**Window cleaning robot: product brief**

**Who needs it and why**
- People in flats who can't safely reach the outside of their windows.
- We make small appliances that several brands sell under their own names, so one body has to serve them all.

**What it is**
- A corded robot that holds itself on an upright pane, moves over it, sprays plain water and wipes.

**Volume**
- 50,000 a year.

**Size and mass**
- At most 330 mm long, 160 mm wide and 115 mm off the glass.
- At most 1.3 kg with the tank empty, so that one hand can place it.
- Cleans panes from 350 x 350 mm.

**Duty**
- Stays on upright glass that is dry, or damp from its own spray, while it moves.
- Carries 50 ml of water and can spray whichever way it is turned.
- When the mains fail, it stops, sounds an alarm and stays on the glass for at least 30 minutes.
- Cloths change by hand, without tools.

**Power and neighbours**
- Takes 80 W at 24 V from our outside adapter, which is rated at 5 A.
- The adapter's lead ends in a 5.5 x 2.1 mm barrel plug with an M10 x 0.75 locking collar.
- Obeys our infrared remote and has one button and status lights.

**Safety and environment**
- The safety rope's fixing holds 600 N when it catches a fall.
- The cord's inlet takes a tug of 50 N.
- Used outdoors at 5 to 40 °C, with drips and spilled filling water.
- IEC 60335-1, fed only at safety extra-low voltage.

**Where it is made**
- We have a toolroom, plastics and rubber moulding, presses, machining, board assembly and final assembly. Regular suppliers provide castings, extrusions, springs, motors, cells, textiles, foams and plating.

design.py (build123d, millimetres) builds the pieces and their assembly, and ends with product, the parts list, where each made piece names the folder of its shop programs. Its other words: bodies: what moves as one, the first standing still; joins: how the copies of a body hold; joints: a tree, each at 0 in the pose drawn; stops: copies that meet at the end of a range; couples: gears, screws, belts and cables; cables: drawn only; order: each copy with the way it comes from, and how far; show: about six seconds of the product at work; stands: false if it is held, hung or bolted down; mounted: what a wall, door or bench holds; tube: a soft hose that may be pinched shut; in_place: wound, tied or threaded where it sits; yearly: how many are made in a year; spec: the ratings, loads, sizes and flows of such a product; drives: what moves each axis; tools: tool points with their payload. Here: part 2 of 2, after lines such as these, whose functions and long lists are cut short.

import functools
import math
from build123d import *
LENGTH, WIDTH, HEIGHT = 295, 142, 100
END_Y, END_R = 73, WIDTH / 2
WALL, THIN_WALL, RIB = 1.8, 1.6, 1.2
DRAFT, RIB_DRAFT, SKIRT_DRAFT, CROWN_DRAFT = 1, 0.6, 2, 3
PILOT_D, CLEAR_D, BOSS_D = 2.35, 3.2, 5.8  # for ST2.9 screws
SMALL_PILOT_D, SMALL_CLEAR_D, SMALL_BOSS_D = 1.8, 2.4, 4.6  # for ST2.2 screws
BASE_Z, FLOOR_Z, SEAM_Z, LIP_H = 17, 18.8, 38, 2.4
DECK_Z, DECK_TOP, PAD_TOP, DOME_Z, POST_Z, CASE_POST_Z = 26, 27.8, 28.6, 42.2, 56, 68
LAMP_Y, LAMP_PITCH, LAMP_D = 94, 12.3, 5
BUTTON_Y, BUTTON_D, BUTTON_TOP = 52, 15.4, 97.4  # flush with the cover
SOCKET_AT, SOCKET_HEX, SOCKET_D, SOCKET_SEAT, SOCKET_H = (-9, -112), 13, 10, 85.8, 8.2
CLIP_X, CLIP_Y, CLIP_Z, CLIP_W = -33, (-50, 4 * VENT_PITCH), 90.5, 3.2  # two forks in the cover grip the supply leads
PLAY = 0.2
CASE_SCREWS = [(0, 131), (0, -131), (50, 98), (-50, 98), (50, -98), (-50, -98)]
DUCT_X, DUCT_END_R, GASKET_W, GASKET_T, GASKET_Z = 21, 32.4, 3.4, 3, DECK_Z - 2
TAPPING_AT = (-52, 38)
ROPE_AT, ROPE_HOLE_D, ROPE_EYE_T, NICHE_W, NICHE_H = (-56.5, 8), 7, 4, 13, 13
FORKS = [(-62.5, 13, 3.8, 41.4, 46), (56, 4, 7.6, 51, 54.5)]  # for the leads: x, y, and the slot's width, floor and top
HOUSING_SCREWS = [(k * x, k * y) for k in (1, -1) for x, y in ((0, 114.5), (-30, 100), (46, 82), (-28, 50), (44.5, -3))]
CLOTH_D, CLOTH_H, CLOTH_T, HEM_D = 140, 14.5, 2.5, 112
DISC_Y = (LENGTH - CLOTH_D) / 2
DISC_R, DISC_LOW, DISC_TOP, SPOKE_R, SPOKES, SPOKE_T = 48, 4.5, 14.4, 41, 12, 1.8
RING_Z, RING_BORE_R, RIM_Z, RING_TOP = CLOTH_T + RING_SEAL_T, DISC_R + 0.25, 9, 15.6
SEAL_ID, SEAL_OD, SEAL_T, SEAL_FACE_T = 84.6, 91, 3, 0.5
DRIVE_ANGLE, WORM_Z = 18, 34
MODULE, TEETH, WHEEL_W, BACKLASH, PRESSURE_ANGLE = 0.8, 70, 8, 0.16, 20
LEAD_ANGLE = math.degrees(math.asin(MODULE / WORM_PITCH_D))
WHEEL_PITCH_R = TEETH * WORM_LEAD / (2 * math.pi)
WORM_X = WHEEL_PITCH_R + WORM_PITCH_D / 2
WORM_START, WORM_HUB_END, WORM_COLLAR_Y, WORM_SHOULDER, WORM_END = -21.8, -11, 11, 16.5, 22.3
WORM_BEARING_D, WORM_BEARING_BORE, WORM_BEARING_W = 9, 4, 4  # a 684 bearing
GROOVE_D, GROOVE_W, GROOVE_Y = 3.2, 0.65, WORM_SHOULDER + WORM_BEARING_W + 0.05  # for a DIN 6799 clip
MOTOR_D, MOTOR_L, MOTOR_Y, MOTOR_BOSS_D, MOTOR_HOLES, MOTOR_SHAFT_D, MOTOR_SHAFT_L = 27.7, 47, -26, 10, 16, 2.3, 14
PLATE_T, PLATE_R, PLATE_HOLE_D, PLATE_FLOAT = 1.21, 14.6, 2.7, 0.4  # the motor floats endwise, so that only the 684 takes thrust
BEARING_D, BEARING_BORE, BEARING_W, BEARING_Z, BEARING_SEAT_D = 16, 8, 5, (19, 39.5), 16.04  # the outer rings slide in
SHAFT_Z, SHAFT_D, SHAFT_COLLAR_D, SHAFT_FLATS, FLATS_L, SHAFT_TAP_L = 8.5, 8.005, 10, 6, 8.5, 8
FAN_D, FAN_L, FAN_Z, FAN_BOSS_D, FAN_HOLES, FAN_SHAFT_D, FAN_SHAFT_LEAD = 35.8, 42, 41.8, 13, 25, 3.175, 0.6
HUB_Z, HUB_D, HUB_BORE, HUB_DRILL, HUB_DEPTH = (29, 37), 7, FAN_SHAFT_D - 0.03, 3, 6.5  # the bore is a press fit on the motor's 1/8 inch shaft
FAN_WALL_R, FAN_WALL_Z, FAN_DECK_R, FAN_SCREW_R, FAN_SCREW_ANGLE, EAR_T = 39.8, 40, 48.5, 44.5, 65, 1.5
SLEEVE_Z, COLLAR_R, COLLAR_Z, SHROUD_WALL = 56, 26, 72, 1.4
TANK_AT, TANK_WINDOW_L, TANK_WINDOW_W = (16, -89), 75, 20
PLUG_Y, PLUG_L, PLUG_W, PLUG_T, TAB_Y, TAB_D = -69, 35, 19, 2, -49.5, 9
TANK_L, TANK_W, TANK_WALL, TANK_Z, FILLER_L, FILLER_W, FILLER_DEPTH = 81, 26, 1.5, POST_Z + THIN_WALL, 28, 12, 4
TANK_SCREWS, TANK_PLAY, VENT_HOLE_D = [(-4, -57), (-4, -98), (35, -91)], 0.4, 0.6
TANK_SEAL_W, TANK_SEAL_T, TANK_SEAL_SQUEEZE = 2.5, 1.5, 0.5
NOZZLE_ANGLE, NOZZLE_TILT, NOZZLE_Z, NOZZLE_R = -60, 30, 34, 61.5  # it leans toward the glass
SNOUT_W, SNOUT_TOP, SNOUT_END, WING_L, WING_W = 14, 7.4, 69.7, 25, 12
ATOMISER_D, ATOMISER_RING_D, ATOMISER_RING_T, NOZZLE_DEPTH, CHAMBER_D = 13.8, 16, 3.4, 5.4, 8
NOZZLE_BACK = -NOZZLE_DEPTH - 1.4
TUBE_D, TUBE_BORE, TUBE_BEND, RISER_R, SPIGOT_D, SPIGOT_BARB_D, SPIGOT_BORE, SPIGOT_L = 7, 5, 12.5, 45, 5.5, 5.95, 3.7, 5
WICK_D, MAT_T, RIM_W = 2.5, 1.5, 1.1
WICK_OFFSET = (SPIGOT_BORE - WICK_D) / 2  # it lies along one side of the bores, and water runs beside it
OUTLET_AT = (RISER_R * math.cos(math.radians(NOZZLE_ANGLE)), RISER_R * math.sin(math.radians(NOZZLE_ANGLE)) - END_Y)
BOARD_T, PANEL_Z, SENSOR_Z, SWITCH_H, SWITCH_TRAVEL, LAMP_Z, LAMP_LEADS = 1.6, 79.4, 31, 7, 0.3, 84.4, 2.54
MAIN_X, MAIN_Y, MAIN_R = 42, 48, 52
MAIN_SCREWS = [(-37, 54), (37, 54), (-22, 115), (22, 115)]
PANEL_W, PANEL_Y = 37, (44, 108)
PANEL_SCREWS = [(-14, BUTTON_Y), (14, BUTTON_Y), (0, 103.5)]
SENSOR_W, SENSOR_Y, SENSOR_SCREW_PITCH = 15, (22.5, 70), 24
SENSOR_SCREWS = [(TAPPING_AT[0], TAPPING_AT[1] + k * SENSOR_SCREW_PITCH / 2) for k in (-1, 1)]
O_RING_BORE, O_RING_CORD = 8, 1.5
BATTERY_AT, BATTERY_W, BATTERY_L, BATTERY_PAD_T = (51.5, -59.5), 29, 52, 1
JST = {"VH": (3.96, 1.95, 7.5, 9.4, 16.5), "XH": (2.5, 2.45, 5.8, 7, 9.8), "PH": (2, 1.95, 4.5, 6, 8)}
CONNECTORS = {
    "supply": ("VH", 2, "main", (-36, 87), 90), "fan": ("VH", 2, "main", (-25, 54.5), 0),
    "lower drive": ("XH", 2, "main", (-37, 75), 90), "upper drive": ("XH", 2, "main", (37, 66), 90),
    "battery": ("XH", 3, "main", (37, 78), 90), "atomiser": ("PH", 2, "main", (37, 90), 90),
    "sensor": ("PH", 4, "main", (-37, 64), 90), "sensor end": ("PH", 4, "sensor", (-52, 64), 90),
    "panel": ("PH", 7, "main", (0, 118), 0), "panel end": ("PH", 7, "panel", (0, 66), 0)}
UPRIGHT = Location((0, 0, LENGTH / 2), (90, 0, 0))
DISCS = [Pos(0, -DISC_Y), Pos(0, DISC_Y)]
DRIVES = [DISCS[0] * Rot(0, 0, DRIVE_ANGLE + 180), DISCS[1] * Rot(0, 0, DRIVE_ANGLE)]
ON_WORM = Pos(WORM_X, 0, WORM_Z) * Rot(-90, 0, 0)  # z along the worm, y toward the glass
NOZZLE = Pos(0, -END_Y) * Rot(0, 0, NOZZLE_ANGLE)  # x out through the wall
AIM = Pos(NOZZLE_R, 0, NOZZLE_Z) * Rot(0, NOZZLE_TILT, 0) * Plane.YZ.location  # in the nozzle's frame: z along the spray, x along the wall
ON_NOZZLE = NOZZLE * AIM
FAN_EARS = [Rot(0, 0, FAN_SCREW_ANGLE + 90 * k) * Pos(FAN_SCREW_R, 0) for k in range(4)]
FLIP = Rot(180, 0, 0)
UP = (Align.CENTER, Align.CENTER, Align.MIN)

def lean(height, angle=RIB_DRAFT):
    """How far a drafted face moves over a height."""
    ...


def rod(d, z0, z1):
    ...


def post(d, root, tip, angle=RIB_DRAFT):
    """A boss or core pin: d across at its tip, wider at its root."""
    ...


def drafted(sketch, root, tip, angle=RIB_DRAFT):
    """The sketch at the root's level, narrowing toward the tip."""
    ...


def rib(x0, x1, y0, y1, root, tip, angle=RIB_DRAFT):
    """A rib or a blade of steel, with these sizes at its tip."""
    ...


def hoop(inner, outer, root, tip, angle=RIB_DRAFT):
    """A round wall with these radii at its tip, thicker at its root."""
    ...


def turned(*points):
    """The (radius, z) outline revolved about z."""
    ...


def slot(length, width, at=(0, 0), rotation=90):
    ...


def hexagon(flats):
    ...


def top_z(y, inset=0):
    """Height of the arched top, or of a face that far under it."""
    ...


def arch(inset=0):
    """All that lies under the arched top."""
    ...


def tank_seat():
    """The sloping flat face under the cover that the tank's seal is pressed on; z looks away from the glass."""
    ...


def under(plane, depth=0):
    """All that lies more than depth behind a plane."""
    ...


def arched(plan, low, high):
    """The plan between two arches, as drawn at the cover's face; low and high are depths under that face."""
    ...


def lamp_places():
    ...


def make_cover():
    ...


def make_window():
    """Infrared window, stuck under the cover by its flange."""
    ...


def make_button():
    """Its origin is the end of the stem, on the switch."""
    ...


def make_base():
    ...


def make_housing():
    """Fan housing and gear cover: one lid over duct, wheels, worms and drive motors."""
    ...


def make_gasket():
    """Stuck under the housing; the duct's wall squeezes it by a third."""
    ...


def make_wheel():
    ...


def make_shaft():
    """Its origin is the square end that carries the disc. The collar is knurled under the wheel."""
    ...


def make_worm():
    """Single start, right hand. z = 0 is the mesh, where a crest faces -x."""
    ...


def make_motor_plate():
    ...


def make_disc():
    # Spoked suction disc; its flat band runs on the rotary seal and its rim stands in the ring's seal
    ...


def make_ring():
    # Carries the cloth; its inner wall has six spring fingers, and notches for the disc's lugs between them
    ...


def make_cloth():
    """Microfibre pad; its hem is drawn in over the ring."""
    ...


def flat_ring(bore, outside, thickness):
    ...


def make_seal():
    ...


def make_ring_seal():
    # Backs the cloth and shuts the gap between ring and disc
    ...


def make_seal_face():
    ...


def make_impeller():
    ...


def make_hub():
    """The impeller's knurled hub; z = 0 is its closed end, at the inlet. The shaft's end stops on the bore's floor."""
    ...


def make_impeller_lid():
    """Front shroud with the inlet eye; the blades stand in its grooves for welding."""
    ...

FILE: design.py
def fan_flange(bore):
    """Rim with the four ears that seat and shroud share."""
    with BuildSketch() as plan:
        Circle(FAN_WALL_R + 0.4)
        with Locations(*[ear * Pos(-3, 0) for ear in FAN_EARS]):
            SlotCenterToCenter(6, 7.6)
        Circle(bore, mode=Mode.SUBTRACT)
        with Locations(*FAN_EARS):
            Circle(CLEAR_D / 2, mode=Mode.SUBTRACT)
    return plan.sketch


def make_motor_seat():
    """The fan motor's ribbed sleeve, on eight vanes with the air's way between them."""
    inner, sleeve = FAN_WALL_R - THIN_WALL - 0.35, FAN_D / 2 + 0.15
    with BuildPart() as vane:
        add(rib(sleeve + 0.8, inner - 0.6, -0.6, 0.6, FAN_WALL_Z, SLEEVE_Z - 2))
        with BuildSketch(Plane.XZ):
            Polygon((0, FAN_WALL_Z), (inner, FAN_WALL_Z), (inner, FAN_WALL_Z + EAR_T), (inner - 1.5, FAN_Z + 1.5), (sleeve + 3, SLEEVE_Z - 4), (0, SLEEVE_Z - 4), align=None)
        extrude(amount=RIB, both=True, mode=Mode.INTERSECT)
    with BuildPart() as seat:
        extrude(Pos(0, 0, FAN_WALL_Z) * fan_flange(inner - 1.3), amount=EAR_T)
        add(hoop(inner - 1.2, inner, FAN_WALL_Z, FAN_WALL_Z - 1.6, DRAFT))
        with PolarLocations(inner, len(FAN_EARS), FAN_SCREW_ANGLE):  # crush ribs centre it in the fan's wall
            add(rib(-0.5, 0.26, -0.4, 0.4, FAN_WALL_Z, FAN_WALL_Z - 1.6, 3))
        add([hoop(sleeve + lean(SLEEVE_Z - FAN_WALL_Z), sleeve + 1.5, FAN_WALL_Z, SLEEVE_Z), rod(2 * sleeve + 1, FAN_WALL_Z, FAN_Z)])
        with PolarLocations(0, 8, FAN_SCREW_ANGLE):
            add(vane.part)
        with BuildSketch(Plane.XY.offset(FAN_WALL_Z)):
            Circle(FAN_BOSS_D / 2 + 0.05)
            with GridLocations(FAN_HOLES, 1, 2, 1):
                Circle(1.7)
        extrude(amount=FAN_Z - FAN_WALL_Z, mode=Mode.SUBTRACT)
    return seat.part


def shroud_body(inset):
    """The shroud's outside, or with an inset the room in it."""
    low, knee, neck = FAN_WALL_Z + EAR_T, FAN_Z + 6 - 0.5 * inset, SLEEVE_Z - 0.5 * inset
    with BuildPart() as body:
        with BuildSketch(Plane.XZ) as half:
            Polygon((0, low), (FAN_WALL_R - inset, low), (FAN_WALL_R - inset - 0.2, knee), (COLLAR_R - inset + 0.3, neck), (COLLAR_R - inset, COLLAR_Z), (0, COLLAR_Z), align=None)
            fillet(half.vertices().filter_by(lambda v: low < v.Y < COLLAR_Z), 3)
        revolve(axis=Axis.Z)
    return body.part


def make_shroud():
    """Leads the fan's air up along the motor, and out through its notched collar."""
    with BuildPart() as shroud:
        add(shroud_body(0))
        extrude(Pos(0, 0, FAN_WALL_Z + EAR_T) * fan_flange(FAN_WALL_R - 1), amount=EAR_T)
        add(shroud_body(SHROUD_WALL), mode=Mode.SUBTRACT)
        with PolarLocations(COLLAR_R, 8):
            add(rib(-4, 4, -3, 3, COLLAR_Z, COLLAR_Z - 7, 3), mode=Mode.SUBTRACT)
    return shroud.part


# Water

def tank_body(inset):
    """The tank's outside, or with an inset the room in it."""
    with BuildPart() as body:
        add(drafted(slot(TANK_L + 1 - 2 * inset, TANK_W + 1 - 2 * inset, TANK_AT), TANK_Z, HEIGHT, DRAFT))
        add(under(tank_seat(), TANK_SEAL_T - TANK_SEAL_SQUEEZE + inset), mode=Mode.INTERSECT)
        more = 2 * (lean(top_z(TANK_AT[1]) - TANK_Z) - inset)
        add(drafted(slot(TANK_WINDOW_L + more, TANK_WINDOW_W + more, TANK_AT), TANK_Z, HEIGHT))
        add(arch(inset), mode=Mode.INTERSECT)
    return body.part


def make_tank():
    """Holds 50 ml. Its raised top is the level window, and the shoulder round it carries the seal."""
    with BuildPart() as tank:
        add(tank_body(0))
        add(tank_body(TANK_WALL), mode=Mode.SUBTRACT)
        extrude(Pos(0, 0, TANK_Z) * slot(FILLER_L, FILLER_W, (TANK_AT[0], PLUG_Y)), amount=HEIGHT, mode=Mode.SUBTRACT)
    return tank.part


def tank_seal_plan(grow):
    return slot(TANK_WINDOW_L / tank_seat().z_dir.Z + 2 * (PLAY + grow), TANK_WINDOW_W + 2 * (PLAY + grow))


def make_tank_seal():
    # Keeps water that is spilled in filling out of the case
    with BuildPart() as seal:
        with BuildSketch():
            add(tank_seal_plan(TANK_SEAL_W))
            add(tank_seal_plan(0), mode=Mode.SUBTRACT)
        extrude(amount=TANK_SEAL_T)
    return seal.part


def floor_plan(inset):
    """The tank's inside at its floor."""
    return slot(TANK_L + 1 - 2 * (TANK_WALL + inset), TANK_W + 1 - 2 * (TANK_WALL + inset))


def make_mat():
    # Lines the tank's floor, which stands upright on a window, so that it dips in the water whichever way the robot lies
    with BuildPart() as mat:
        with BuildSketch():
            add(floor_plan(RIM_W))
            add(slot(2 * WICK_D, WICK_D - PLAY, Vector(OUTLET_AT) - Vector(TANK_AT), NOZZLE_ANGLE + 90), mode=Mode.SUBTRACT)  # grips the wick
        extrude(amount=MAT_T)
    return mat.part


def spigot(root, tip):
    """A barbed hose spigot."""
    middle = (root + tip) / 2
    return turned((0, root), (SPIGOT_D / 2, root), (SPIGOT_D / 2, middle), (SPIGOT_BARB_D / 2, middle), (SPIGOT_D / 2 - 0.05, tip), (0, tip))


def make_tank_floor():
    # Closes the tank from below and carries its ears and outlet
    with BuildPart() as floor:
        with BuildSketch(Plane.XY.offset(POST_Z)):
            add(slot(TANK_L + 2, TANK_W + 2, TANK_AT))
            for x, y in TANK_SCREWS:
                SlotCenterPoint((x + math.copysign(4, TANK_AT[0] - x), y), (x, y), 8)
            with Locations(*TANK_SCREWS):
                Circle(CLEAR_D / 2, mode=Mode.SUBTRACT)
        extrude(amount=THIN_WALL)
        with BuildSketch(Plane.XY.offset(TANK_Z)):
            with Locations(TANK_AT):
                add(floor_plan(0.1))
                add(floor_plan(0.1 + RIM_W), mode=Mode.SUBTRACT)
        extrude(amount=MAT_T)
        with Locations(OUTLET_AT):
            add(spigot(POST_Z, POST_Z - SPIGOT_L))
            add(post(SPIGOT_BORE, TANK_Z, POST_Z - SPIGOT_L), mode=Mode.SUBTRACT)
    return floor.part


def make_plug():
    """Filler plug with its lifting tab; the hollow stopper is squeezed in the tank's mouth, and its bead catches behind it."""
    at = (TANK_AT[0], PLUG_Y)
    with BuildSketch() as plan:
        add(slot(PLUG_L, PLUG_W, at))
        add(slot(2 * TAB_D, TAB_D, (TANK_AT[0], TAB_Y - TAB_D / 2)))
    with BuildPart() as plug:
        add(arched(plan.sketch, 0, -PLUG_T))
        fillet(plug.faces().sort_by(SortBy.AREA)[-2:].sort_by(Axis.Z)[-1].edges(), 0.8)
        add(arched(slot(FILLER_L + 0.6, FILLER_W + 0.6, at), TANK_WALL + 1, -1))
        add(arched(slot(FILLER_L + 1.4, FILLER_W + 1.4, at), FILLER_DEPTH, TANK_WALL + 0.1))
        chamfer(plug.faces().filter_by(lambda f: f.normal_at().Z < -0.9).sort_by(Axis.Z)[0].edges(), 1.4)
        add(arched(slot(FILLER_L - 3.4, FILLER_W - 3.4, at), FILLER_DEPTH + 1, 0), mode=Mode.SUBTRACT)
        with Locations((TANK_AT[0], PLUG_Y + FILLER_L / 3)):  # a pinhole lets air in as the water goes
            add(rod(VENT_HOLE_D, TANK_Z, HEIGHT + 1), mode=Mode.SUBTRACT)
    return plug.part


def snout_plan(grow, high):
    """The tongue that fills the notch in the base's wall."""
    r = SNOUT_W / 2 + grow
    with BuildSketch() as plan:
        with BuildLine():
            ThreePointArc((-r, 0), (0, -r), (r, 0))
            Polyline((r, 0), (r + lean(high, 2), high), (-r - lean(high, 2), high), (-r, 0))
        make_face()
    return plan.sketch


def make_nozzle_cap():
    # Snout, wings and the atomiser's socket, with z pointing along the spray; the snout ends aslant, flush with the base's wall
    r, reach = ATOMISER_RING_D / 2 + 0.1, 2 * (END_R - NOZZLE_R)
    with BuildPart() as cap:
        with BuildSketch():
            Circle(r + THIN_WALL)
            Rectangle(WING_L, WING_W)
            add(snout_plan(0, SNOUT_TOP))
        extrude(amount=THIN_WALL)
        add(drafted(snout_plan(0, SNOUT_TOP), THIN_WALL, reach))
        add(drafted(snout_plan(-1.3, SNOUT_TOP - 1.3), reach, THIN_WALL), mode=Mode.SUBTRACT)
        add(AIM.inverse() * under(Plane.YZ.offset(SNOUT_END)), mode=Mode.INTERSECT)
        add(hoop(r + lean(NOZZLE_DEPTH), r + THIN_WALL - 0.1, 0, -NOZZLE_DEPTH))
        add(Solid.make_cone(3, 3.6, THIN_WALL), mode=Mode.SUBTRACT)
        with Locations(Rot(0, 0, 55)):  # way out for the leads
            add(rib(r - 1, r + 3, -1.4, 1.4, -NOZZLE_DEPTH, -0.6, DRAFT), mode=Mode.SUBTRACT)
    return cap.part


def make_nozzle_body():
    # Water chamber behind the atomiser, whose soft ring it squeezes by a sixth
    r, face, back = ATOMISER_RING_D / 2, -ATOMISER_RING_T * 5 / 6, NOZZLE_BACK
    with BuildPart() as body:
        add(turned((0, back), (r + THIN_WALL, back), (r + THIN_WALL, -NOZZLE_DEPTH), (r + 0.05, -NOZZLE_DEPTH), (r, face - 0.4), (r - 0.4, face), (0, face)))
        add(spigot(back, back - SPIGOT_L))
        add(hoop(CHAMBER_D / 2 + 1.6, r - 1.3, face, -NOZZLE_DEPTH, 2), mode=Mode.SUBTRACT)
        add([post(CHAMBER_D, face, -NOZZLE_DEPTH, 3), post(SPIGOT_BORE, -NOZZLE_DEPTH, back - SPIGOT_L)], mode=Mode.SUBTRACT)
    return body.part


# Boards

def bare_board(plan, screws, d):
    with BuildPart() as board:
        extrude(plan, amount=BOARD_T)
        with Locations(*screws):
            Hole(d / 2)
    return board.part


def main_plan():
    with BuildSketch() as plan:
        with Locations((0, END_Y)):
            Circle(MAIN_R)
        with Locations((0, END_Y)):
            Rectangle(2 * MAIN_R, END_Y, align=(Align.CENTER, Align.MAX))
        with Locations((0, MAIN_Y)):
            Rectangle(2 * MAIN_X, LENGTH, align=(Align.CENTER, Align.MIN), mode=Mode.INTERSECT)
        fillet(plan.vertices(), 3)
    return plan.sketch


def strip_plan(x, width, ends):
    with BuildSketch() as plan:
        with Locations((x, sum(ends) / 2)):
            RectangleRounded(width, ends[1] - ends[0], 3)
    return plan.sketch


def make_main_board():
    with BuildPart() as board:
        add(bare_board(main_plan(), MAIN_SCREWS, CLEAR_D))
        with Locations(*[Pos(at) * Rot(0, 0, angle) for series, _, _, at, angle in CONNECTORS.values() if series == "VH"]), GridLocations(JST["VH"][0], 1, 2, 1):
            Hole(0.85)
    return board.part


def make_panel_board():
    with BuildPart() as board:
        add(bare_board(strip_plan(0, PANEL_W, PANEL_Y), PANEL_SCREWS, SMALL_CLEAR_D))
        with Locations(*lamp_places()), GridLocations(LAMP_LEADS, 1, 2, 1):
            Hole(0.45)
    return board.part


def make_sensor_board():
    return bare_board(strip_plan(TAPPING_AT[0], SENSOR_W, SENSOR_Y), SENSOR_SCREWS, SMALL_CLEAR_D)


def make_battery_pad():
    with BuildPart() as pad:
        with BuildSketch():
            RectangleRounded(BATTERY_W - 13, BATTERY_L - 6, 2)
        extrude(amount=BATTERY_PAD_T)
    return pad.part


# Bought parts

def can_motor(d, length, boss_d, boss_h, holes, screw_d, shaft_d):
    """A brushed can motor's case; z = 0 is its face, and the shaft points along +z."""
    with BuildPart() as can:
        add(rod(d, -length, 0))
        fillet(can.edges().filter_by(GeomType.CIRCLE), 0.8)
        add([rod(boss_d, 0, boss_h), rod(boss_d - 1, -length - 3, -length)])
        with GridLocations(d - 8, 1, 2, 1):  # solder tags
            add(Pos(-0.25, -1.4, -length - 4) * Solid.make_box(0.5, 2.8, 4))
        with BuildSketch(Plane.XY.offset(-length)):  # cooling slots
            for k in range(4):
                SlotArc(Edge.make_circle(d * 0.27, Plane.XY, 90 * k + 22, 90 * k + 68), d * 0.06)
        extrude(amount=1.5, mode=Mode.SUBTRACT)
        with GridLocations(holes, 1, 2, 1):
            add(rod(screw_d, -5, 0), mode=Mode.SUBTRACT)
        add(rod(shaft_d + 0.05, -length - 3, boss_h), mode=Mode.SUBTRACT)
        add(rod(d * 0.45, -length + 5, -7), mode=Mode.SUBTRACT)
    return can.part


def armature(d, length, shaft_d, shaft_l, point=0.3):
    with BuildPart() as rotor:
        add(rod(shaft_d, -length - 3.3, shaft_l))
        chamfer(rotor.edges().sort_by(Axis.Z)[-1], point)
        add(rod(d * 0.45 - 0.6, -length + 5.1, -7.1))
    return rotor.part


def make_drive_motor():
    return can_motor(MOTOR_D, MOTOR_L, MOTOR_BOSS_D, 2.8, MOTOR_HOLES, 2.5, MOTOR_SHAFT_D)


def make_drive_armature():
    return armature(MOTOR_D, MOTOR_L, MOTOR_SHAFT_D, MOTOR_SHAFT_L)


def make_fan_motor():
    return can_motor(FAN_D, FAN_L, FAN_BOSS_D, 4, FAN_HOLES, 3, FAN_SHAFT_D)


def make_fan_armature():
    return armature(FAN_D, FAN_L, FAN_SHAFT_D, FAN_Z - HUB_Z[1] + HUB_DEPTH, FAN_SHAFT_LEAD)


def bearing_rings(bore, outside, width, between):
    with BuildPart() as outer:
        Cylinder(outside / 2, width, align=UP)
        chamfer(outer.edges().filter_by(GeomType.CIRCLE), 0.3)
        Hole(between / 2 + 0.05)
    return flat_ring(bore, between, width), outer.part


def make_clip():
    """E-clip, open toward +x."""
    with BuildPart() as clip:
        with BuildSketch():
            Circle(3.5)
            Circle(GROOVE_D / 2, mode=Mode.SUBTRACT)
            Polygon((0, -1.35), (1.6, -1.35), (4, -1.7), (4, 1.7), (1.6, 1.35), (0, 1.35), align=None, mode=Mode.SUBTRACT)
        extrude(amount=0.6)
    return clip.part


def pan_screw(d, length, head_d, head_h, point):
    """Cross-recessed pan head; z = 0 is under the head."""
    with BuildPart() as screw:
        add(turned((0, -length), (max(d / 2 - point / 2, 0.1 * d), -length), (d / 2, point - length), (d / 2, 0), (head_d / 2, 0), (head_d / 2, head_h / 2), (0.3 * head_d, head_h), (0, head_h)))
        with Locations((0, 0, head_h)), PolarLocations(0, 2, 0, 180):
            Box(head_d / 2, d / 5, head_h, mode=Mode.SUBTRACT)
    return screw.part


def make_socket():
    """DC socket for a 5.5 x 2.1 barrel plug, fitted from inside with its leads on; z = 0 is the cover's seat.
    Its M10 x 0.75 thread takes the nut, and beyond that the plug's locking collar."""
    with BuildPart() as socket:
        extrude(Pos(0, 0, -WALL) * hexagon(SOCKET_HEX), amount=-2.5)
        r = SOCKET_D / 2
        add(turned((0, -13), (4.3, -13), (4.3, -WALL), (r, -WALL), (r, SOCKET_H - 0.7), (r - 0.7, SOCKET_H), (0, SOCKET_H)))
        with GridLocations(4, 1, 2, 1):
            add(Pos(-0.25, -1.2, -17) * Solid.make_box(0.5, 2.4, 4))
        add(rod(6.6, -2, SOCKET_H), mode=Mode.SUBTRACT)
    return socket.part


def make_socket_insert():
    """The socket's black insulator and centre pin."""
    with BuildPart() as insert:
        add(rod(6.6, -2, 7.8))
        add(hoop(1, 2.8, 7.8, -1, 0.1), mode=Mode.SUBTRACT)
    return insert.part


def make_socket_nut():
    """Lies in the cover's hexagon, which keeps it from turning."""
    with BuildPart() as nut:
        extrude(hexagon(SOCKET_HEX), amount=4)
        add(turned((SOCKET_D / 2, 0), (8, 0), (8, 3.1), (SOCKET_HEX / 2 - 0.3, 4), (SOCKET_D / 2, 4)), mode=Mode.INTERSECT)
    return nut.part


def make_lamp():
    """5 mm LED; z = 0 is under its flange, and its leads go through the panel board."""
    with BuildPart() as lamp:
        add(rod(LAMP_D, 0, 8.6))
        fillet(lamp.edges().sort_by(Axis.Z)[-1], 2.45)
        add(rod(5.8, 0, 1))
        with GridLocations(LAMP_LEADS, 1, 2, 1):
            add(rod(0.6, PANEL_Z - LAMP_Z - 0.8, 0))
    return lamp.part


def make_switch():
    """6 mm tact switch."""
    with BuildPart() as switch:
        Box(6, 6, 3.6, align=UP)
        with GridLocations(7.5, 4.5, 2, 2):
            Box(1.6, 0.7, 0.3, align=UP)
        add([rod(3.6, 2, 3.6), rod(4.6, 1.9, 2.2 + 0.8)], mode=Mode.SUBTRACT)
    return switch.part


def make_plunger():
    with BuildPart() as plunger:
        add([rod(3.5, 2.5, SWITCH_H), rod(4.5, 1.9 + SWITCH_TRAVEL, 3)])
    return plunger.part


def make_battery():
    """Four 14500 cells in a shrunk sleeve, lying along y; z = 0 is its underside."""
    with BuildPart() as pack:
        Box(BATTERY_W, BATTERY_L, BATTERY_W, align=UP)
        fillet(pack.edges().filter_by(Axis.Y), 7)
        fillet(pack.faces().filter_by(Axis.Y).edges(), 1.5)
    return pack.part


def make_atomiser():
    """Piezo ring on a steel mesh disc."""
    with BuildPart() as disc:
        add(turned((0, -1.7), (ATOMISER_D / 2, -1.7), (ATOMISER_D / 2, -1), (2.5, -1), (2.5, -1.5), (0, -1.3)))
    return disc.part


def make_atomiser_ring():
    with BuildPart() as ring:
        add(Pos(0, 0, -ATOMISER_RING_T) * flat_ring(CHAMBER_D, ATOMISER_RING_D, ATOMISER_RING_T))
        add(rod(ATOMISER_D, -1.7, -1), mode=Mode.SUBTRACT)
    return ring.part


def feed_line(d, bore, start, top):
    """A round section, swept from a place on the spray's axis round one bend and up the tank's outlet, in the nozzle's frame."""
    first = AIM * Pos(0, 0, start)
    with BuildPart() as line:
        with BuildLine():
            FilletPolyline(first.position, (RISER_R, 0, NOZZLE_Z + lean(NOZZLE_R - RISER_R, NOZZLE_TILT)), (RISER_R, 0, top), radius=TUBE_BEND)
        with BuildSketch(Plane(first)):
            Circle(d / 2)
            if bore:
                Circle(bore / 2, mode=Mode.SUBTRACT)
        sweep()
    return line.part


def make_tube():
    return feed_line(TUBE_D, TUBE_BORE, NOZZLE_BACK - PLAY, POST_Z - PLAY)


def make_wick():
    """From the mat through the tube to the back of the mesh, which it presses on; air in the tube doesn't stop it."""
    return feed_line(WICK_D, 0, -1.6, TANK_Z + MAT_T + 3)


def make_o_ring():
    with BuildPart() as ring:
        Torus((O_RING_BORE + O_RING_CORD) / 2, O_RING_CORD / 2)
    return ring.part


def plug_plan(series, ways, tight=0):
    """A plug's outline, with the key that lets it in one way only."""
    pitch, beyond, width, _, _ = JST[series]
    with BuildSketch() as plan:
        Rectangle(pitch * (ways - 1) + 2 * beyond - 1.4 + tight, width - 1.4 + tight)
        Rectangle(1.2, width / 2, align=(Align.CENTER, Align.MIN))
    return plan.sketch


def header(series, ways):
    pitch, beyond, width, high, _ = JST[series]
    with BuildPart() as body:
        Box(pitch * (ways - 1) + 2 * beyond, width, high, align=UP)
        extrude(Pos(0, 0, 1.5) * plug_plan(series, ways), amount=high, mode=Mode.SUBTRACT)
    return body.part


def lead_plug(series, ways):
    pitch, beyond, width, high, mated = JST[series]
    with BuildPart() as body:
        extrude(Pos(0, 0, 1.5) * plug_plan(series, ways, 0.04), amount=mated - 1.5)
        with Locations((0, 0, mated - 0.8)):
            Box(pitch * (ways - 1) + 2 * beyond, width - 1.4, 0.8, align=UP)
    return body.part


def connector_place(name):
    _, _, board, (x, y), angle = CONNECTORS[name]
    z = {"main": POST_Z + BOARD_T, "sensor": SENSOR_Z + BOARD_T, "panel": PANEL_Z}[board]
    return Pos(x, y, z) * Rot(0, 0, angle) * (FLIP if board == "panel" else Location())


# Leads

def spot(point, place=Location()):
    """A point of a piece's frame, in the product's."""
    return [round(v, 2) for v in (UPRIGHT * place * Pos(point)).position]


def way(direction, place=Location()):
    return [round(v, 4) for v in (UPRIGHT * place * Pos(direction)).position - (UPRIGHT * place).position]


def from_pin(name, k, rise):
    """Where a lead leaves its plug, and the corner above."""
    series, ways = CONNECTORS[name][:2]
    x, top = (k - (ways - 1) / 2) * JST[series][0], JST[series][4]
    return [(connector_place(name) * Pos(x, 0, z)).position for z in (top, top + rise)]


def into_main(name, k, x, z):
    """The last corners of a lead that climbs at x from the level z, beside the main board, and drops into its plug."""
    pin, over = from_pin(name, k, 6.5)
    return [(x, pin.Y, z), (x, pin.Y, over.Z), over, pin]


def lead(colour, d, *corners):
    """A wire in straight runs, bent round at each corner."""
    corners = [Vector(c) for c in corners]
    runs = [(b - a).normalized() for a, b in zip(corners, corners[1:])]
    through = [(corners[0], runs[0])]
    for corner, before, after in zip(corners[1:], runs, runs[1:]):
        back = max(3.25 * d * math.tan(math.radians(before.get_angle(after)) / 2), 2)
        through += [(corner - before * back, before), (corner + after * back, after)]
    through.append((corners[-1], runs[-1]))
    return {"d": d, "finish": f"{colour} plastic", "through": [["body", spot(p), way(v)] for p, v in through]}


def harness():
    leads = []
    (left, *_), (right, *_) = FORKS
    for k, (colour, s) in enumerate((("red", -1), ("black", 1))):
        x, y = SOCKET_AT[0] + 2 * s, SOCKET_AT[1]
        pin, over = from_pin("supply", k, 6.5)
        clip = CLIP_X + s * CLIP_W / 4  # beyond the last fork lies a loop of 135 mm, so that the cover can stand beside the base
        leads.append(lead(colour, 1.6, (x, y, SOCKET_SEAT - 17), (x, y, 61), (clip, -88, 61), (clip, CLIP_Y[0] - 10, CLIP_Z), (clip, CLIP_Y[1] + 10, CLIP_Z),
                          (-40 + s, 62, 88), (-40 + s, 111 - s, 83), (-23.5 - s, 111 - s, 82), (-23.5 - s, pin.Y, over.Z), over, pin))
        tag = (s * (FAN_D / 2 - 4), 1.4, FAN_Z + FAN_L + 2.5)
        leads.append(lead(colour, 1.6, tag, (tag[0], 16, tag[2]), (-25 + 2 * s, 34, tag[2]), *from_pin("fan", k, 12)[::-1]))
        low, high = ((drive * Pos(WORM_X + s * (MOTOR_D / 2 - 4), MOTOR_Y - MOTOR_L - 3, WORM_Z + 1.4)).position for drive in DRIVES)
        leads.append(lead(colour, 1.3, low, (low.X, low.Y, 42.5), (left - s, 4, 42.5), (left - s, 70 + s, 42.5), *into_main("lower drive", k, -46, 42.5)))
        leads.append(lead(colour, 1.3, high, (high.X, high.Y, 54), (47 + s, 46, 54), *into_main("upper drive", k, 47 + s, 54)))
        out, x = [(ON_NOZZLE * Rot(0, 0, 55) * Pos(r, 0.6 * s, -1.7)).position for r in (ATOMISER_RING_D / 2, 14.5)], right - 2.5 + 0.6 * s
        leads.append(lead("red", 1, *out, (41 + 0.6 * s, -100, 51), (43 + 0.6 * s, -30, 51), (x, -4, 52), (x, 58, 52), (x, 76, 47), *into_main("atomiser", k, 46, 47)))
    for k, colour in enumerate(("red", "white", "black")):
        x, y = right - 0.5 + 1.7 * k, BATTERY_AT[1] + BATTERY_L / 2
        leads.append(lead(colour, 1.5, (x, y, 42), (x, y + 12, 42), (x, -4, 52), (x, 62, 52), *into_main("battery", k, x - 5, 52)))
    for k in range(CONNECTORS["sensor"][1]):
        pin, over = from_pin("sensor", k, 6)
        start = from_pin("sensor end", k, 0)[0]
        leads.append(lead("white", 1.1, start, (start.X, start.Y, over.Z), over, pin))
    for k in range(CONNECTORS["panel"][1]):  # folded twice, 155 mm long, so that the cover can stand beside the base
        start, under = from_pin("panel end", k, 9.5)
        pin, over = from_pin("panel", k, 10.9)
        middle = (under.Z + over.Z) / 2
        leads.append(lead("white", 1.1, start, under, (pin.X, 113, under.Z), (pin.X, 113, middle), (pin.X, 74, middle), (pin.X, 74, over.Z), over, pin))
    return leads


if __name__ == "__main__":
    screw = pan_screw(2.9, 9.5, 5.5, 2.4, 2.3)
    small_screw = pan_screw(2.2, 6.5, 4.2, 1.8, 1.8)
    plate_screw, fan_screw, disc_screw = pan_screw(2.5, 4, 5, 2.1, 0.3), pan_screw(3, 5, 5.6, 2.4, 0.35), pan_screw(3, 8, 5.6, 2.4, 0.35)
    washer = flat_ring(3.2, 7, 0.5)
    motor, motor_armature, plate, worm, clip = make_drive_motor(), make_drive_armature(), make_motor_plate(), make_worm(), make_clip()
    wheel, shaft, ring_seal = make_wheel(), make_shaft(), make_ring_seal()
    inner_ring, outer_ring = bearing_rings(BEARING_BORE, BEARING_D, BEARING_W, 10.6)
    worm_inner_ring, worm_outer_ring = bearing_rings(WORM_BEARING_BORE, WORM_BEARING_D, WORM_BEARING_W, 5.6)
    disc, ring, cloth, seal, seal_face, lamp = make_disc(), make_ring(), make_cloth(), make_seal(), make_seal_face(), make_lamp()
    axes = [UPRIGHT * drive for drive in DRIVES]
    worms = [axis * ON_WORM for axis in axes]
    fan, socket = UPRIGHT * Pos(0, 0, FAN_Z) * FLIP, UPRIGHT * Pos(*SOCKET_AT, SOCKET_SEAT)
    switch, lamps = UPRIGHT * Pos(0, BUTTON_Y, PANEL_Z + BOARD_T), [UPRIGHT * Pos(x, y, LAMP_Z) for x, y in lamp_places()]
    kind = lambda series, ways: [UPRIGHT * connector_place(name) for name, c in CONNECTORS.items() if c[:2] == (series, ways)]
    assembly = Compound(children=[
        UPRIGHT * make_base(),  # Base-1
        UPRIGHT * make_cover(),  # Cover-1
        UPRIGHT * make_housing(),  # Housing-1
        UPRIGHT * Pos(0, 0, DECK_Z - GASKET_T) * make_gasket(),  # Duct gasket-1

        *[place * Pos(0, 0, MOTOR_Y) * motor for place in worms],  # Drive motor
        *[place * Pos(0, 0, MOTOR_Y) * motor_armature for place in worms],  # Drive armature
        *[place * Pos(0, 0, MOTOR_Y) * plate for place in worms],  # Motor plate
        *[place * Pos(k * MOTOR_HOLES / 2, 0, MOTOR_Y + PLATE_T) * plate_screw for place in worms for k in (-1, 1)],  # Plate screw
        *[place * worm for place in worms],  # Worm
        *[place * Pos(0, 0, WORM_SHOULDER) * worm_inner_ring for place in worms],  # Worm bearing inner ring
        *[place * Pos(0, 0, WORM_SHOULDER) * worm_outer_ring for place in worms],  # Worm bearing outer ring
        *[place * Pos(0, 0, GROOVE_Y + 0.025) * clip for place in worms],  # Worm clip
        *[axis * Pos(0, 0, WORM_Z) * wheel for axis in axes],  # Worm wheel
        *[axis * Pos(0, 0, SHAFT_Z) * shaft for axis in axes],  # Output shaft
        *[axis * Pos(0, 0, z) * inner_ring for axis in axes for z in BEARING_Z],  # Bearing inner ring
        *[axis * Pos(0, 0, z) * outer_ring for axis in axes for z in BEARING_Z],  # Bearing outer ring
        *[axis * Pos(0, 0, DISC_TOP + SEAL_FACE_T) * seal for axis in axes],  # Rotary seal
        *[axis * Pos(0, 0, DISC_TOP) * seal_face for axis in axes],  # Seal face
        *[axis * disc for axis in axes],  # Disc
        *[axis * Pos(0, 0, SHAFT_Z - THIN_WALL - 0.5) * washer for axis in axes],  # Disc washer
        *[axis * Pos(0, 0, SHAFT_Z - THIN_WALL - 0.5) * FLIP * disc_screw for axis in axes],  # Disc screw
        *[axis * ring for axis in axes],  # Cloth ring
        *[axis * Pos(0, 0, CLOTH_T) * ring_seal for axis in axes],  # Ring seal
        *[axis * cloth for axis in axes],  # Cloth
        fan * make_fan_motor(),  # Fan motor-1
        fan * make_fan_armature(),  # Fan armature-1
        *[UPRIGHT * Pos(k * FAN_HOLES / 2, 0, FAN_WALL_Z) * FLIP * fan_screw for k in (-1, 1)],  # Fan motor screw
        UPRIGHT * make_impeller(),  # Impeller-1
        UPRIGHT * Pos(0, 0, HUB_Z[0]) * make_hub(),  # Impeller hub-1
        UPRIGHT * make_impeller_lid(),  # Impeller lid-1
        UPRIGHT * make_motor_seat(),  # Motor seat-1
        UPRIGHT * make_shroud(),  # Outlet shroud-1
        UPRIGHT * make_tank(),  # Tank-1
        UPRIGHT * make_tank_floor(),  # Tank floor-1
        UPRIGHT * tank_seat().location * Pos(0, 0, TANK_SEAL_SQUEEZE - TANK_SEAL_T) * make_tank_seal(),  # Tank seal-1
        UPRIGHT * Pos(*TANK_AT, TANK_Z) * make_mat(),  # Tank mat-1
        UPRIGHT * NOZZLE * Pos(0, WICK_OFFSET) * make_wick(),  # Wick-1
        UPRIGHT * make_plug(),  # Filler plug-1
        UPRIGHT * NOZZLE * make_tube(),  # Water tube-1
        UPRIGHT * ON_NOZZLE * make_nozzle_cap(),  # Nozzle cap-1
        UPRIGHT * ON_NOZZLE * make_nozzle_body(),  # Nozzle body-1
        UPRIGHT * ON_NOZZLE * make_atomiser(),  # Atomiser-1
        UPRIGHT * ON_NOZZLE * make_atomiser_ring(),  # Atomiser ring-1
        UPRIGHT * Pos(*BATTERY_AT, FLOOR_Z) * make_battery_pad(),  # Battery pad-1
        UPRIGHT * Pos(*BATTERY_AT, FLOOR_Z + BATTERY_PAD_T) * make_battery(),  # Battery-1
        UPRIGHT * Pos(0, 0, POST_Z) * make_main_board(),  # Main board-1
        UPRIGHT * Pos(0, 0, PANEL_Z) * make_panel_board(),  # Panel board-1
        UPRIGHT * Pos(0, 0, SENSOR_Z) * make_sensor_board(),  # Sensor board-1
        UPRIGHT * Pos(*TAPPING_AT, SENSOR_Z - 0.4 * O_RING_CORD) * make_o_ring(),  # Sensor O-ring-1
        *[place * header("VH", 2) for place in kind("VH", 2)],  # VH2 header
        *[place * header("XH", 2) for place in kind("XH", 2)],  # XH2 header
        *[place * header("XH", 3) for place in kind("XH", 3)],  # XH3 header
        *[place * header("PH", 2) for place in kind("PH", 2)],  # PH2 header
        *[place * header("PH", 4) for place in kind("PH", 4)],  # PH4 header
        *[place * header("PH", 7) for place in kind("PH", 7)],  # PH7 header
        *[place * lead_plug("VH", 2) for place in kind("VH", 2)],  # VH2 plug
        *[place * lead_plug("XH", 2) for place in kind("XH", 2)],  # XH2 plug
        *[place * lead_plug("XH", 3) for place in kind("XH", 3)],  # XH3 plug
        *[place * lead_plug("PH", 2) for place in kind("PH", 2)],  # PH2 plug
        *[place * lead_plug("PH", 4) for place in kind("PH", 4)],  # PH4 plug
        *[place * lead_plug("PH", 7) for place in kind("PH", 7)],  # PH7 plug
        lamps[0] * lamp,  # Blue LED-1
        lamps[1] * lamp,  # Red LED-1
        lamps[2] * lamp,  # Amber LED-1
        switch * make_switch(),  # Switch-1
        switch * make_plunger(),  # Switch plunger-1
        switch * Pos(0, 0, SWITCH_H) * make_button(),  # Button-1
        UPRIGHT * make_window(),  # Receiver window-1
        socket * make_socket(),  # Power socket-1
        socket * make_socket_insert(),  # Socket insert-1
        socket * make_socket_nut(),  # Socket nut-1
        *[UPRIGHT * Pos(x, y, PAD_TOP) * screw for x, y in HOUSING_SCREWS],  # Housing screw
        *[UPRIGHT * ear * Pos(0, 0, FAN_WALL_Z + 2 * EAR_T) * screw for ear in FAN_EARS],  # Shroud screw
        *[UPRIGHT * Pos(x, y, TANK_Z) * screw for x, y in TANK_SCREWS],  # Tank screw
        *[UPRIGHT * Pos(x, y, POST_Z + BOARD_T) * screw for x, y in MAIN_SCREWS],  # Board screw
        *[UPRIGHT * Pos(x, y, CASE_POST_Z - WALL) * FLIP * screw for x, y in CASE_SCREWS],  # Case screw
        *[UPRIGHT * Pos(x, y, SENSOR_Z + BOARD_T) * small_screw for x, y in SENSOR_SCREWS],  # Sensor screw
        *[UPRIGHT * Pos(x, y, PANEL_Z) * FLIP * small_screw for x, y in PANEL_SCREWS],  # Panel screw
    ])


def copies(piece, count):
    return [f"{piece}-{k + 1}" for k in range(count)]


def made(folder, material, finish):
    return {"folder": folder, "material": material, "finish": finish}


def face_threads(pitch_apart, d, pitch):
    return [{"male": False, "d": d, "pitch": pitch, "from": [k * pitch_apart / 2, 0, 0], "to": [k * pitch_apart / 2, 0, -5]} for k in (-1, 1)]


def connector_copies(part):
    """Each connector's header or plug, by its name."""
    kinds = [f"{c[0]}{c[1]} {part}" for c in CONNECTORS.values()]
    return {name: f"{kinds[k]}-{kinds[:k + 1].count(kinds[k])}" for k, name in enumerate(CONNECTORS)}


def put(names, direction=None, travel=30):
    return {"put": names, "from": direction, "travel": travel} if direction else {"put": names}


def on_board(board, parts):
    return [parts[name] for name, c in CONNECTORS.items() if c[2] == board]


def pad_copies(n):
    return [f"{piece}-{n}" for piece in ("Disc", "Cloth ring", "Ring seal", "Cloth", "Output shaft", "Worm wheel", "Disc screw", "Disc washer")] + [f"Bearing inner ring-{2 * n - k}" for k in (0, 1)]


def drive_steps(n):
    along = way((0, 1, 0), DRIVES[n - 1])
    return [
        {"group": f"drive {n}", "steps": [
            put([f"Drive motor-{n}", f"Drive armature-{n}"]), put([f"Motor plate-{n}"], along), put([f"Plate screw-{2 * n - k}" for k in (0, 1)], along, 10),
            put([f"Worm-{n}"], along), put([f"Worm bearing {ring} ring-{n}" for ring in ("inner", "outer")], along, 10),
            put([f"Worm clip-{n}"], way((-1, 0, 0), DRIVES[n - 1]), 10)]},
        put([f"@drive {n}"], FRONT, 60),
        {"group": f"wheel {n}", "steps": [
            put([f"Output shaft-{n}"]), put([f"Worm wheel-{n}"], FRONT),
            *[put([f"Bearing inner ring-{k}", f"Bearing outer ring-{k}"], side, 20) for k, side in ((2 * n - 1, BACK), (2 * n, FRONT))]]},
        {**put([f"@wheel {n}"], FRONT, 40), "lead": 2 * math.pi * WHEEL_PITCH_R / math.tan(math.radians(LEAD_ANGLE)), "at": spot((0, 0, WORM_Z), DRIVES[n - 1])}]


def pad_steps(n):
    return [
        put([f"Rotary seal-{n}"], BACK), put([f"Seal face-{n}"], BACK), put([f"Disc-{n}"], BACK), put([f"Disc washer-{n}"], BACK), put([f"Disc screw-{n}"], BACK),
        {"group": f"pad {n}", "steps": [put([f"Cloth ring-{n}"]), put([f"Ring seal-{n}"], BACK), put([f"Cloth-{n}"], BACK)]},
        put([f"@pad {n}"], BACK)]


FRONT, BACK = way((0, 0, 1)), way((0, 0, -1))
HEADERS, PLUGS = connector_copies("header"), connector_copies("plug")
LAMPS = ["Blue LED-1", "Red LED-1", "Amber LED-1"]
COVER_PLUGS = [PLUGS["supply"], PLUGS["panel"]]
DRIVE_MOTOR = "DC motor RS-395 24 V 30 W, 43 mNm at 3900 rpm, 6000 rpm free, knurled shaft"
FAN_MOTOR = "DC fan motor, can 35.8 x 42, 12 V 28 W, 8.5 mNm at 22000 rpm"
ATOMISER = "ultrasonic mesh atomiser 13.8 mm 160 kHz 1.5 W in its silicone ring"
POWER_SOCKET = "DC socket 5.5 x 2.1, 30 V 5 A, rear mounting, with M10 lock thread"
TACT_SWITCH = "tact switch 6 x 6 x 7, 24 V 50 mA, 5 N"

product = {
    "name": "Twin-disc window cleaning robot",
    "yearly": 50000,
    "pieces": {
        "Cover": made("cover", "ABS", "#f6f6f8 plastic"),
        "Base": made("base", "ABS", "black plastic"),
        "Housing": made("housing", "ABS", "black plastic"),
        "Duct gasket": made("gasket", "foam", "dark grey foam"),
        "Motor plate": made("motor_plate", "galvanised steel DX51D", "zinc steel"),
        "Worm": made("worm", "brass C360", "brass"),  # each mesh gets 1 g of synthetic grease with PTFE, NLGI 2
        "Worm wheel": made("wheel", "acetal (POM)", "#efeadc plastic"),
        "Output shaft": {**made("shaft", "stainless steel 303", "stainless steel"), "threads": [{"male": False, "d": 3, "pitch": 0.5, "from": [0, 0, 0], "to": [0, 0, SHAFT_TAP_L]}]},
        "Rotary seal": made("seal", "foam", "dark grey foam"),  # the softest closed-cell EPDM sponge: 15 kPa, or 13 N on the disc, at 30% squeeze
        "Seal face": made("seal_face", "PET", "white plastic"),
        "Disc": made("disc", "ABS", "black plastic"),
        "Cloth ring": made("ring", "ABS", "black plastic"),
        "Ring seal": made("ring_seal", "foam", "dark grey foam"),
        "Cloth": made("cloth", "fabric", "#9a9aa0 fabric"),
        "Impeller": made("impeller", "PA6-GF30", "dark grey plastic"),
        "Impeller hub": made("hub", "aluminium 6061-T6", "aluminium"),
        "Impeller lid": made("impeller_lid", "PA6-GF30", "dark grey plastic"),
        "Motor seat": made("motor_seat", "PC-ABS", "black plastic"),
        "Outlet shroud": made("shroud", "PC-ABS", "black plastic"),
        "Tank": made("tank", "PC", "#bcdcf0 plastic"),
        "Tank floor": made("tank_floor", "PC", "#bcdcf0 plastic"),
        "Tank seal": made("tank_seal", "foam", "dark grey foam"),
        "Tank mat": made("mat", "felt", "white felt"),  # polyester
        "Filler plug": made("plug", "silicone", "black rubber"),
        "Nozzle cap": made("nozzle_cap", "ABS", "black plastic"),
        "Nozzle body": made("nozzle_body", "ABS", "black plastic"),
        "Battery pad": made("battery_pad", "foam", "dark grey foam"),
        "Button": made("button", "ABS", "black plastic"),
        "Receiver window": made("window", "PC", "black plastic"),
        "Main board": made("main_board", "FR4", "green"),
        "Panel board": made("panel_board", "FR4", "green"),
        "Sensor board": made("sensor_board", "FR4", "green"),
        "Drive motor": {"bought": DRIVE_MOTOR, "finish": "zinc steel", "grams": 64, "threads": face_threads(MOTOR_HOLES, 2.5, 0.45)},
        "Drive armature": {"bought": DRIVE_MOTOR, "finish": "steel", "grams": 32},
        "Fan motor": {"bought": FAN_MOTOR, "finish": "zinc steel", "grams": 89, "threads": face_threads(FAN_HOLES, 3, 0.5)},
        "Fan armature": {"bought": FAN_MOTOR, "finish": "steel", "grams": 41},
        "Bearing inner ring": {"bought": "BEARING 688"},  # with rubber seals, which keep the vacuum out of the gears; these aren't drawn
        "Bearing outer ring": {"bought": "BEARING 688"},
        "Worm bearing inner ring": {"bought": "BEARING 684"},
        "Worm bearing outer ring": {"bought": "BEARING 684"},
        "Worm clip": {"bought": "DIN6799 3.2"},
        "Atomiser": {"bought": ATOMISER, "finish": "stainless steel", "material": "stainless steel 316", "grams": 0.6},
        "Atomiser ring": {"bought": ATOMISER, "finish": "white rubber", "material": "silicone", "grams": 0.5},
        "Water tube": {"bought": "silicone hose 5 x 7", "finish": "white rubber", "material": "silicone", "tube": TUBE_D, "grams": 0.5},
        "Wick": {"bought": "braided polyester wick 2.5 mm", "finish": "white fabric", "material": "fabric", "grams": 0.1},
        "Battery": {"bought": "lithium-ion battery pack 4S 14500, 14.8 V 1100 mAh, with protection board and thermistor", "finish": "#1c5fd0 plastic", "grams": 88},
        "Sensor O-ring": {"bought": "ORING 8x1.5"},
        **{f"{c[0]}{c[1]} {part}": {"bought": f"JST {c[0]} {c[1]}-way {part}", "finish": "#f0ead8 plastic", "material": "PA6", "grams": 0.5 if c[0] == "VH" else 0.3}
           for c in CONNECTORS.values() for part in ("header", "plug")},
        "Blue LED": {"bought": "blue LED, 5 mm, 20 mA", "finish": "#1478f0 plastic", "grams": 0.3},
        "Red LED": {"bought": "red LED, 5 mm, 20 mA", "finish": "#b80c14 plastic", "grams": 0.3},
        "Amber LED": {"bought": "amber LED, 5 mm, 20 mA", "finish": "#f8b030 plastic", "grams": 0.3},
        "Switch": {"bought": TACT_SWITCH, "finish": "black plastic", "grams": 0.2},
        "Switch plunger": {"bought": TACT_SWITCH, "finish": "black plastic", "grams": 0.1},
        "Power socket": {"bought": POWER_SOCKET, "finish": "chrome", "material": "brass C360", "grams": 7,
                         "threads": [{"male": True, "d": SOCKET_D, "pitch": 0.75, "from": [0, 0, -WALL], "to": [0, 0, SOCKET_H]}]},
        "Socket insert": {"bought": POWER_SOCKET, "finish": "black plastic", "grams": 0.3},
        "Socket nut": {"bought": "panel nut M10 x 0.75, 13 across flats", "finish": "chrome", "material": "brass C360", "grams": 2.2,
                       "threads": [{"male": False, "d": SOCKET_D, "pitch": 0.75, "from": [0, 0, 0], "to": [0, 0, 4]}]},
        # The three kinds of machine screw have a locking patch, which their standard names leave out
        "Plate screw": {"bought": "ISO7045 M2.5x4"},
        "Fan motor screw": {"bought": "ISO7045 M3x5"},
        "Disc screw": {"bought": "ISO7045 M3x8"},
        "Disc washer": {"bought": "ISO7089 M3"},
        **{f"{use} screw": {"bought": "TAPPING 2.9x9.5"} for use in ("Housing", "Shroud", "Tank", "Board", "Case")},
        **{f"{use} screw": {"bought": "TAPPING 2.2x6.5"} for use in ("Sensor", "Panel")},
    },
    "bodies": {
        "lower pad": pad_copies(1),
        "body": [
            *[f"{piece}-1" for piece in (
                "Base", "Cover", "Housing", "Duct gasket", "Fan motor", "Motor seat", "Outlet shroud", "Tank", "Tank floor", "Tank seal", "Tank mat", "Wick", "Filler plug", "Water tube",
                "Nozzle cap", "Nozzle body", "Atomiser", "Atomiser ring", "Battery", "Battery pad", "Main board", "Panel board", "Sensor board",
                "Sensor O-ring", "Switch", "Receiver window", "Power socket", "Socket insert", "Socket nut")],
            *[copy for piece, count in (
                ("Drive motor", 2), ("Motor plate", 2), ("Plate screw", 4), ("Worm bearing outer ring", 2), ("Bearing outer ring", 4), ("Rotary seal", 2), ("Seal face", 2),
                ("Fan motor screw", 2), ("Housing screw", len(HOUSING_SCREWS)), ("Shroud screw", len(FAN_EARS)), ("Tank screw", len(TANK_SCREWS)),
                ("Board screw", len(MAIN_SCREWS)), ("Case screw", len(CASE_SCREWS)), ("Sensor screw", 2), ("Panel screw", len(PANEL_SCREWS))) for copy in copies(piece, count)],
            *LAMPS, *HEADERS.values(), *PLUGS.values()],
        "upper pad": pad_copies(2),
        "lower worm": ["Worm-1", "Drive armature-1", "Worm bearing inner ring-1", "Worm clip-1"],
        "upper worm": ["Worm-2", "Drive armature-2", "Worm bearing inner ring-2", "Worm clip-2"],
        "fan rotor": ["Fan armature-1", "Impeller hub-1", "Impeller-1", "Impeller lid-1"],
        "button": ["Button-1", "Switch plunger-1"],
    },
    "joins": [
        *[join for n in (1, 2) for join in (
            [f"Worm-{n}", f"Drive armature-{n}", "press"], [f"Worm wheel-{n}", f"Output shaft-{n}", "overmould"],
            [f"Worm bearing inner ring-{n}", f"Worm-{n}", "press"], [f"Worm clip-{n}", f"Worm-{n}", "snap"], [f"Ring seal-{n}", f"Cloth ring-{n}", "glue"],
            [f"Bearing inner ring-{2 * n - 1}", f"Output shaft-{n}", "press"], [f"Bearing inner ring-{2 * n}", f"Output shaft-{n}", "press"],
            [f"Rotary seal-{n}", "Base-1", "glue"], [f"Seal face-{n}", f"Rotary seal-{n}", "glue"], [f"Cloth ring-{n}", f"Disc-{n}", "snap"])],
        ["Impeller hub-1", "Fan armature-1", "press"], ["Impeller-1", "Impeller hub-1", "overmould"], ["Impeller lid-1", "Impeller-1", "weld"],
        ["Tank-1", "Tank floor-1", "weld"], ["Filler plug-1", "Tank-1", "snap"], ["Nozzle body-1", "Nozzle cap-1", "weld"],
        ["Water tube-1", "Nozzle body-1", "press"], ["Water tube-1", "Tank floor-1", "press"],  # stretched over barbs
        ["Tank seal-1", "Tank-1", "glue"], ["Tank mat-1", "Tank floor-1", "press"], ["Wick-1", "Tank mat-1", "press"],
        ["Battery pad-1", "Base-1", "glue"], ["Battery-1", "Battery pad-1", "glue"], ["Receiver window-1", "Cover-1", "glue"], ["Duct gasket-1", "Housing-1", "glue"],
        *[[part, "Panel board-1", "solder"] for part in (*LAMPS, "Switch-1")],
        *[[HEADERS[name], f"{c[2].capitalize()} board-1", "solder"] for name, c in CONNECTORS.items()],
        *[[PLUGS[name], HEADERS[name], "press"] for name in CONNECTORS],  # plugs hold by their contacts and a small latch; pins and latch aren't drawn
    ],
    "joints": [
        {"name": "lower disc", "type": "hinge", "on": "lower pad", "moves": "body", "at": spot((0, 0, BEARING_Z[0]), DISCS[0]), "axis": FRONT},
        {"name": "upper disc", "type": "hinge", "on": "body", "moves": "upper pad", "at": spot((0, 0, BEARING_Z[0]), DISCS[1]), "axis": FRONT},
        {"name": "fan", "type": "hinge", "on": "body", "moves": "fan rotor", "at": spot((0, 0, FAN_Z)), "axis": FRONT},
        *[{"name": name, "type": "hinge", "on": "body", "moves": name, "at": spot((WORM_X, 0, WORM_Z), drive), "axis": way((0, 1, 0), drive)}
          for name, drive in zip(("lower worm", "upper worm"), DRIVES)],
        {"name": "press", "type": "slide", "on": "body", "moves": "button", "at": spot((0, BUTTON_Y, BUTTON_TOP)), "axis": BACK, "range": [0, SWITCH_TRAVEL]},
    ],
    "stops": [{"joint": "press", "at": 0, "between": ["Switch plunger-1", "Switch-1"]}, {"joint": "press", "at": SWITCH_TRAVEL, "between": ["Switch plunger-1", "Switch-1"]}],
    "couples": [
        {"follows": "lower worm", "drive": "lower disc", "ratio": TEETH, "between": ["Worm-1", "Worm wheel-1"]},
        {"follows": "upper worm", "drive": "upper disc", "ratio": -TEETH, "between": ["Worm-2", "Worm wheel-2"]},
    ],
    # The greased worms, with a lead of 7.2 degrees, pass 0.5 to 0.7 of the power: 43 mNm x 70 x 0.5 gives 1.5 N m, at 55 rpm.
    # Ordinary wiping takes 1 N m, at 70 rpm. The bridges limit the current at 2 N m, and brake the motors at rest; the worms needn't lock.
    # The blades' tips run at 77 m/s and give 3,000 Pa; 2.2 l/s through the cloths and 0.9 l/s round the eye take 18 W at the shaft.
    "drives": [
        {"joint": "lower disc", "by": ["Drive motor-1", "Drive armature-1"], "rated": 1.5, "peak": 2, "speed": 420},
        {"joint": "upper disc", "by": ["Drive motor-2", "Drive armature-2"], "rated": 1.5, "peak": 2, "speed": 420},
        {"joint": "fan", "by": ["Fan motor-1", "Fan armature-1"], "rated": 0.0085, "peak": 0.015, "speed": 132000},
    ],
    "tools": [{"on": "Tank-1", "at": spot((*TANK_AT, 72)), "payload_kg": 0.05}],
    # Rails
    #   24 V, 5 A: outside double-insulated adapter > power socket > supply plug J1 > fuse F1. No mains enters, so nothing is earthed.
    #     It feeds both bridges, the atomiser, the charger and VM. Walking, one disc wipes and one pivots slowly: 80 W, or 3.3 A.
    #     Both drives at their rating make 4.1 A with all else, and both at their limit 4.95 A.
    #   14.8 V, 2.1 A: battery > plug J2 > fuse F2 > power switch Q1. The button closes Q1, and U1 keeps it so until the robot is turned off;
    #     then the pack loses only 0.04 mA. Of its 16.3 Wh, 22 W keep the fan at 2,250 Pa for 40 minutes: 41 N on the glass for 11.6 N of weight.
    #   16.8 V, 0.4 A: charger U6, constant current and then constant voltage, full in about 3 hours; it watches the pack's thermistor.
    #   VM, 1.3 A from the adapter or 2.1 A from the battery, through the changeover diodes; it feeds only the next two rails.
    #   12 V, 3 A: fuse F3 > step-down converter U7, with its own current limit and thermal cut-out, for the fan. U1 can only trim it down, to 9 V.
    #   3.3 V, 0.1 A: step-down converter U5; controller, gyro, buzzer, panel and pressure sensor.
    # Loads and inputs
    #   Lower and upper drive motor, 1.23 A, 1.65 A peak: DRV8870 bridges U2 and U3 with shunts > J3 and J4 > red and black leads.
    #   Fan motor, 2.33 A, 28 W taken for 2,800 Pa: converter U7 and shunt R25 > J5 > red and black leads.
    #   Atomiser, 1.5 W: transistor Q2 and coil L2 > J6 > two red leads.
    #   Lamps, infrared receiver and button: controller U1 > J7 > seven white leads > panel board.
    #   Pressure sensor: I2C of U1 > J8 > four white leads > sensor board. The gyro U4 is on the main board.
    #   Stop: button or remote makes U1 put both bridges to rest; the fan runs on, so that the robot stays on the glass.
    #     Held for 2 s, the button turns the robot on or off.
    "cables": harness(),
    "order": [
        put(["Base-1"]), *drive_steps(1), *drive_steps(2),
        {"group": "housing", "steps": [put(["Housing-1"]), put(["Duct gasket-1"], BACK)]},
        put(["@housing"], FRONT, 60), put(copies("Housing screw", len(HOUSING_SCREWS)), FRONT),
        {"group": "impeller", "steps": [put(["Impeller hub-1"]), put(["Impeller-1"], BACK), put(["Impeller lid-1"], BACK)]},
        {"group": "fan", "steps": [put(["Motor seat-1"]), put(["Fan motor-1", "Fan armature-1"], FRONT, 40), put(copies("Fan motor screw", 2), BACK), put(["@impeller"], BACK)]},
        put(["@fan"], FRONT, 50), put(["Outlet shroud-1"], FRONT, 60), put(copies("Shroud screw", len(FAN_EARS)), FRONT),
        # Tank, tube and nozzle are joined and tried for leaks on the bench, and go in as one
        {"group": "nozzle", "steps": [put(["Nozzle cap-1"]), *[put(part, way((0, 0, -1), ON_NOZZLE), 15) for part in (["Atomiser-1", "Atomiser ring-1"], ["Nozzle body-1"], ["Water tube-1"])]]},
        {"group": "tank", "steps": [
            put(["Tank floor-1"]), put(["@nozzle"], BACK, 15), put(["Tank mat-1"], FRONT), {**put(["Wick-1"]), "in_place": "threaded"},
            put(["Tank-1"], FRONT), put(["Tank seal-1"], FRONT)]},
        put(["@tank"], FRONT, 50), put(copies("Tank screw", len(TANK_SCREWS)), FRONT, 45),
        put(["Battery pad-1"], FRONT, 50), put(["Battery-1"], FRONT, 50),
        {"group": "sensor board", "steps": [put(["Sensor board-1"]), put(on_board("sensor", HEADERS), FRONT)]},
        put(["Sensor O-ring-1"], FRONT), put(["@sensor board"], FRONT, 40), put(copies("Sensor screw", 2), FRONT),
        {"group": "main board", "steps": [put(["Main board-1"]), put(on_board("main", HEADERS), FRONT)]},
        put(["@main board"], FRONT), put(copies("Board screw", len(MAIN_SCREWS)), FRONT),
        put([plug for plug in on_board("main", PLUGS) + on_board("sensor", PLUGS) if plug not in COVER_PLUGS], FRONT),
        {"group": "panel", "steps": [put(["Panel board-1"]), put(["Switch-1", "Switch plunger-1"], FRONT), put(LAMPS, FRONT), put(on_board("panel", HEADERS), BACK)]},
        {"group": "cover", "steps": [
            put(["Cover-1"]), put(["Receiver window-1", "Button-1"], BACK, 60), put(["@panel"], BACK, 60), put(copies("Panel screw", len(PANEL_SCREWS)), BACK, 60),
            put(["Socket nut-1"], FRONT), put(["Power socket-1", "Socket insert-1"], BACK, 50), put(on_board("panel", PLUGS), BACK, 50)]},
        # The finished cover stands beside the base while its two leads are plugged in
        put(COVER_PLUGS, FRONT), put(["@cover"], FRONT, 70), put(copies("Case screw", len(CASE_SCREWS)), BACK, 65),
        *pad_steps(1), *pad_steps(2), put(["Filler plug-1"], FRONT),
    ],
    "show": [
        {"move": {"press": SWITCH_TRAVEL}, "seconds": 0.3},
        {"move": {"press": 0, "fan": 1080}, "light": True, "seconds": 0.7},
        {"move": {"lower disc": -40, "upper disc": 360, "fan": 3240}, "seconds": 1.4},
        {"move": {"lower disc": 40, "upper disc": -360, "fan": 6480}, "seconds": 2.2},
        {"move": {"lower disc": 0, "upper disc": 0, "fan": 8640}, "seconds": 1.4},
    ],
    "stands": False,
    "mounted": ["Cloth-1"],
    "spec": {
        "size": [145, 100, 295], "grams": 1050, "volts": 24, "watts": 80,
        "loads": [{"on": "Base-1", "newtons": 600, "way": way((-1, 0, 0)), "at": spot((ROPE_AT[0] - ROPE_HOLE_D / 2, ROPE_AT[1], BASE_Z + ROPE_EYE_T / 2))},  # the rope catches a fall
                  {"on": "Power socket-1", "newtons": 50, "way": way((0, -1, 0)), "at": spot((*SOCKET_AT, SOCKET_SEAT + SOCKET_H))},  # a tug on the cord
                  {"joint": "upper disc", "newton_metres": 2}],
        "flows": [{"of": "air", "bar": 0.028, "in": spot((7, k * DISC_Y - 20, RIM_Z)), "out": spot((COLLAR_R - 4, 0, COLLAR_Z - 9)), "bore": 4} for k in (1, -1)] +
                 [{"of": "water", "bar": 0.01, "in": spot((*TANK_AT, 72)), "out": spot((0, 0, -4), ON_NOZZLE), "bore": 1.2}],
    },
}
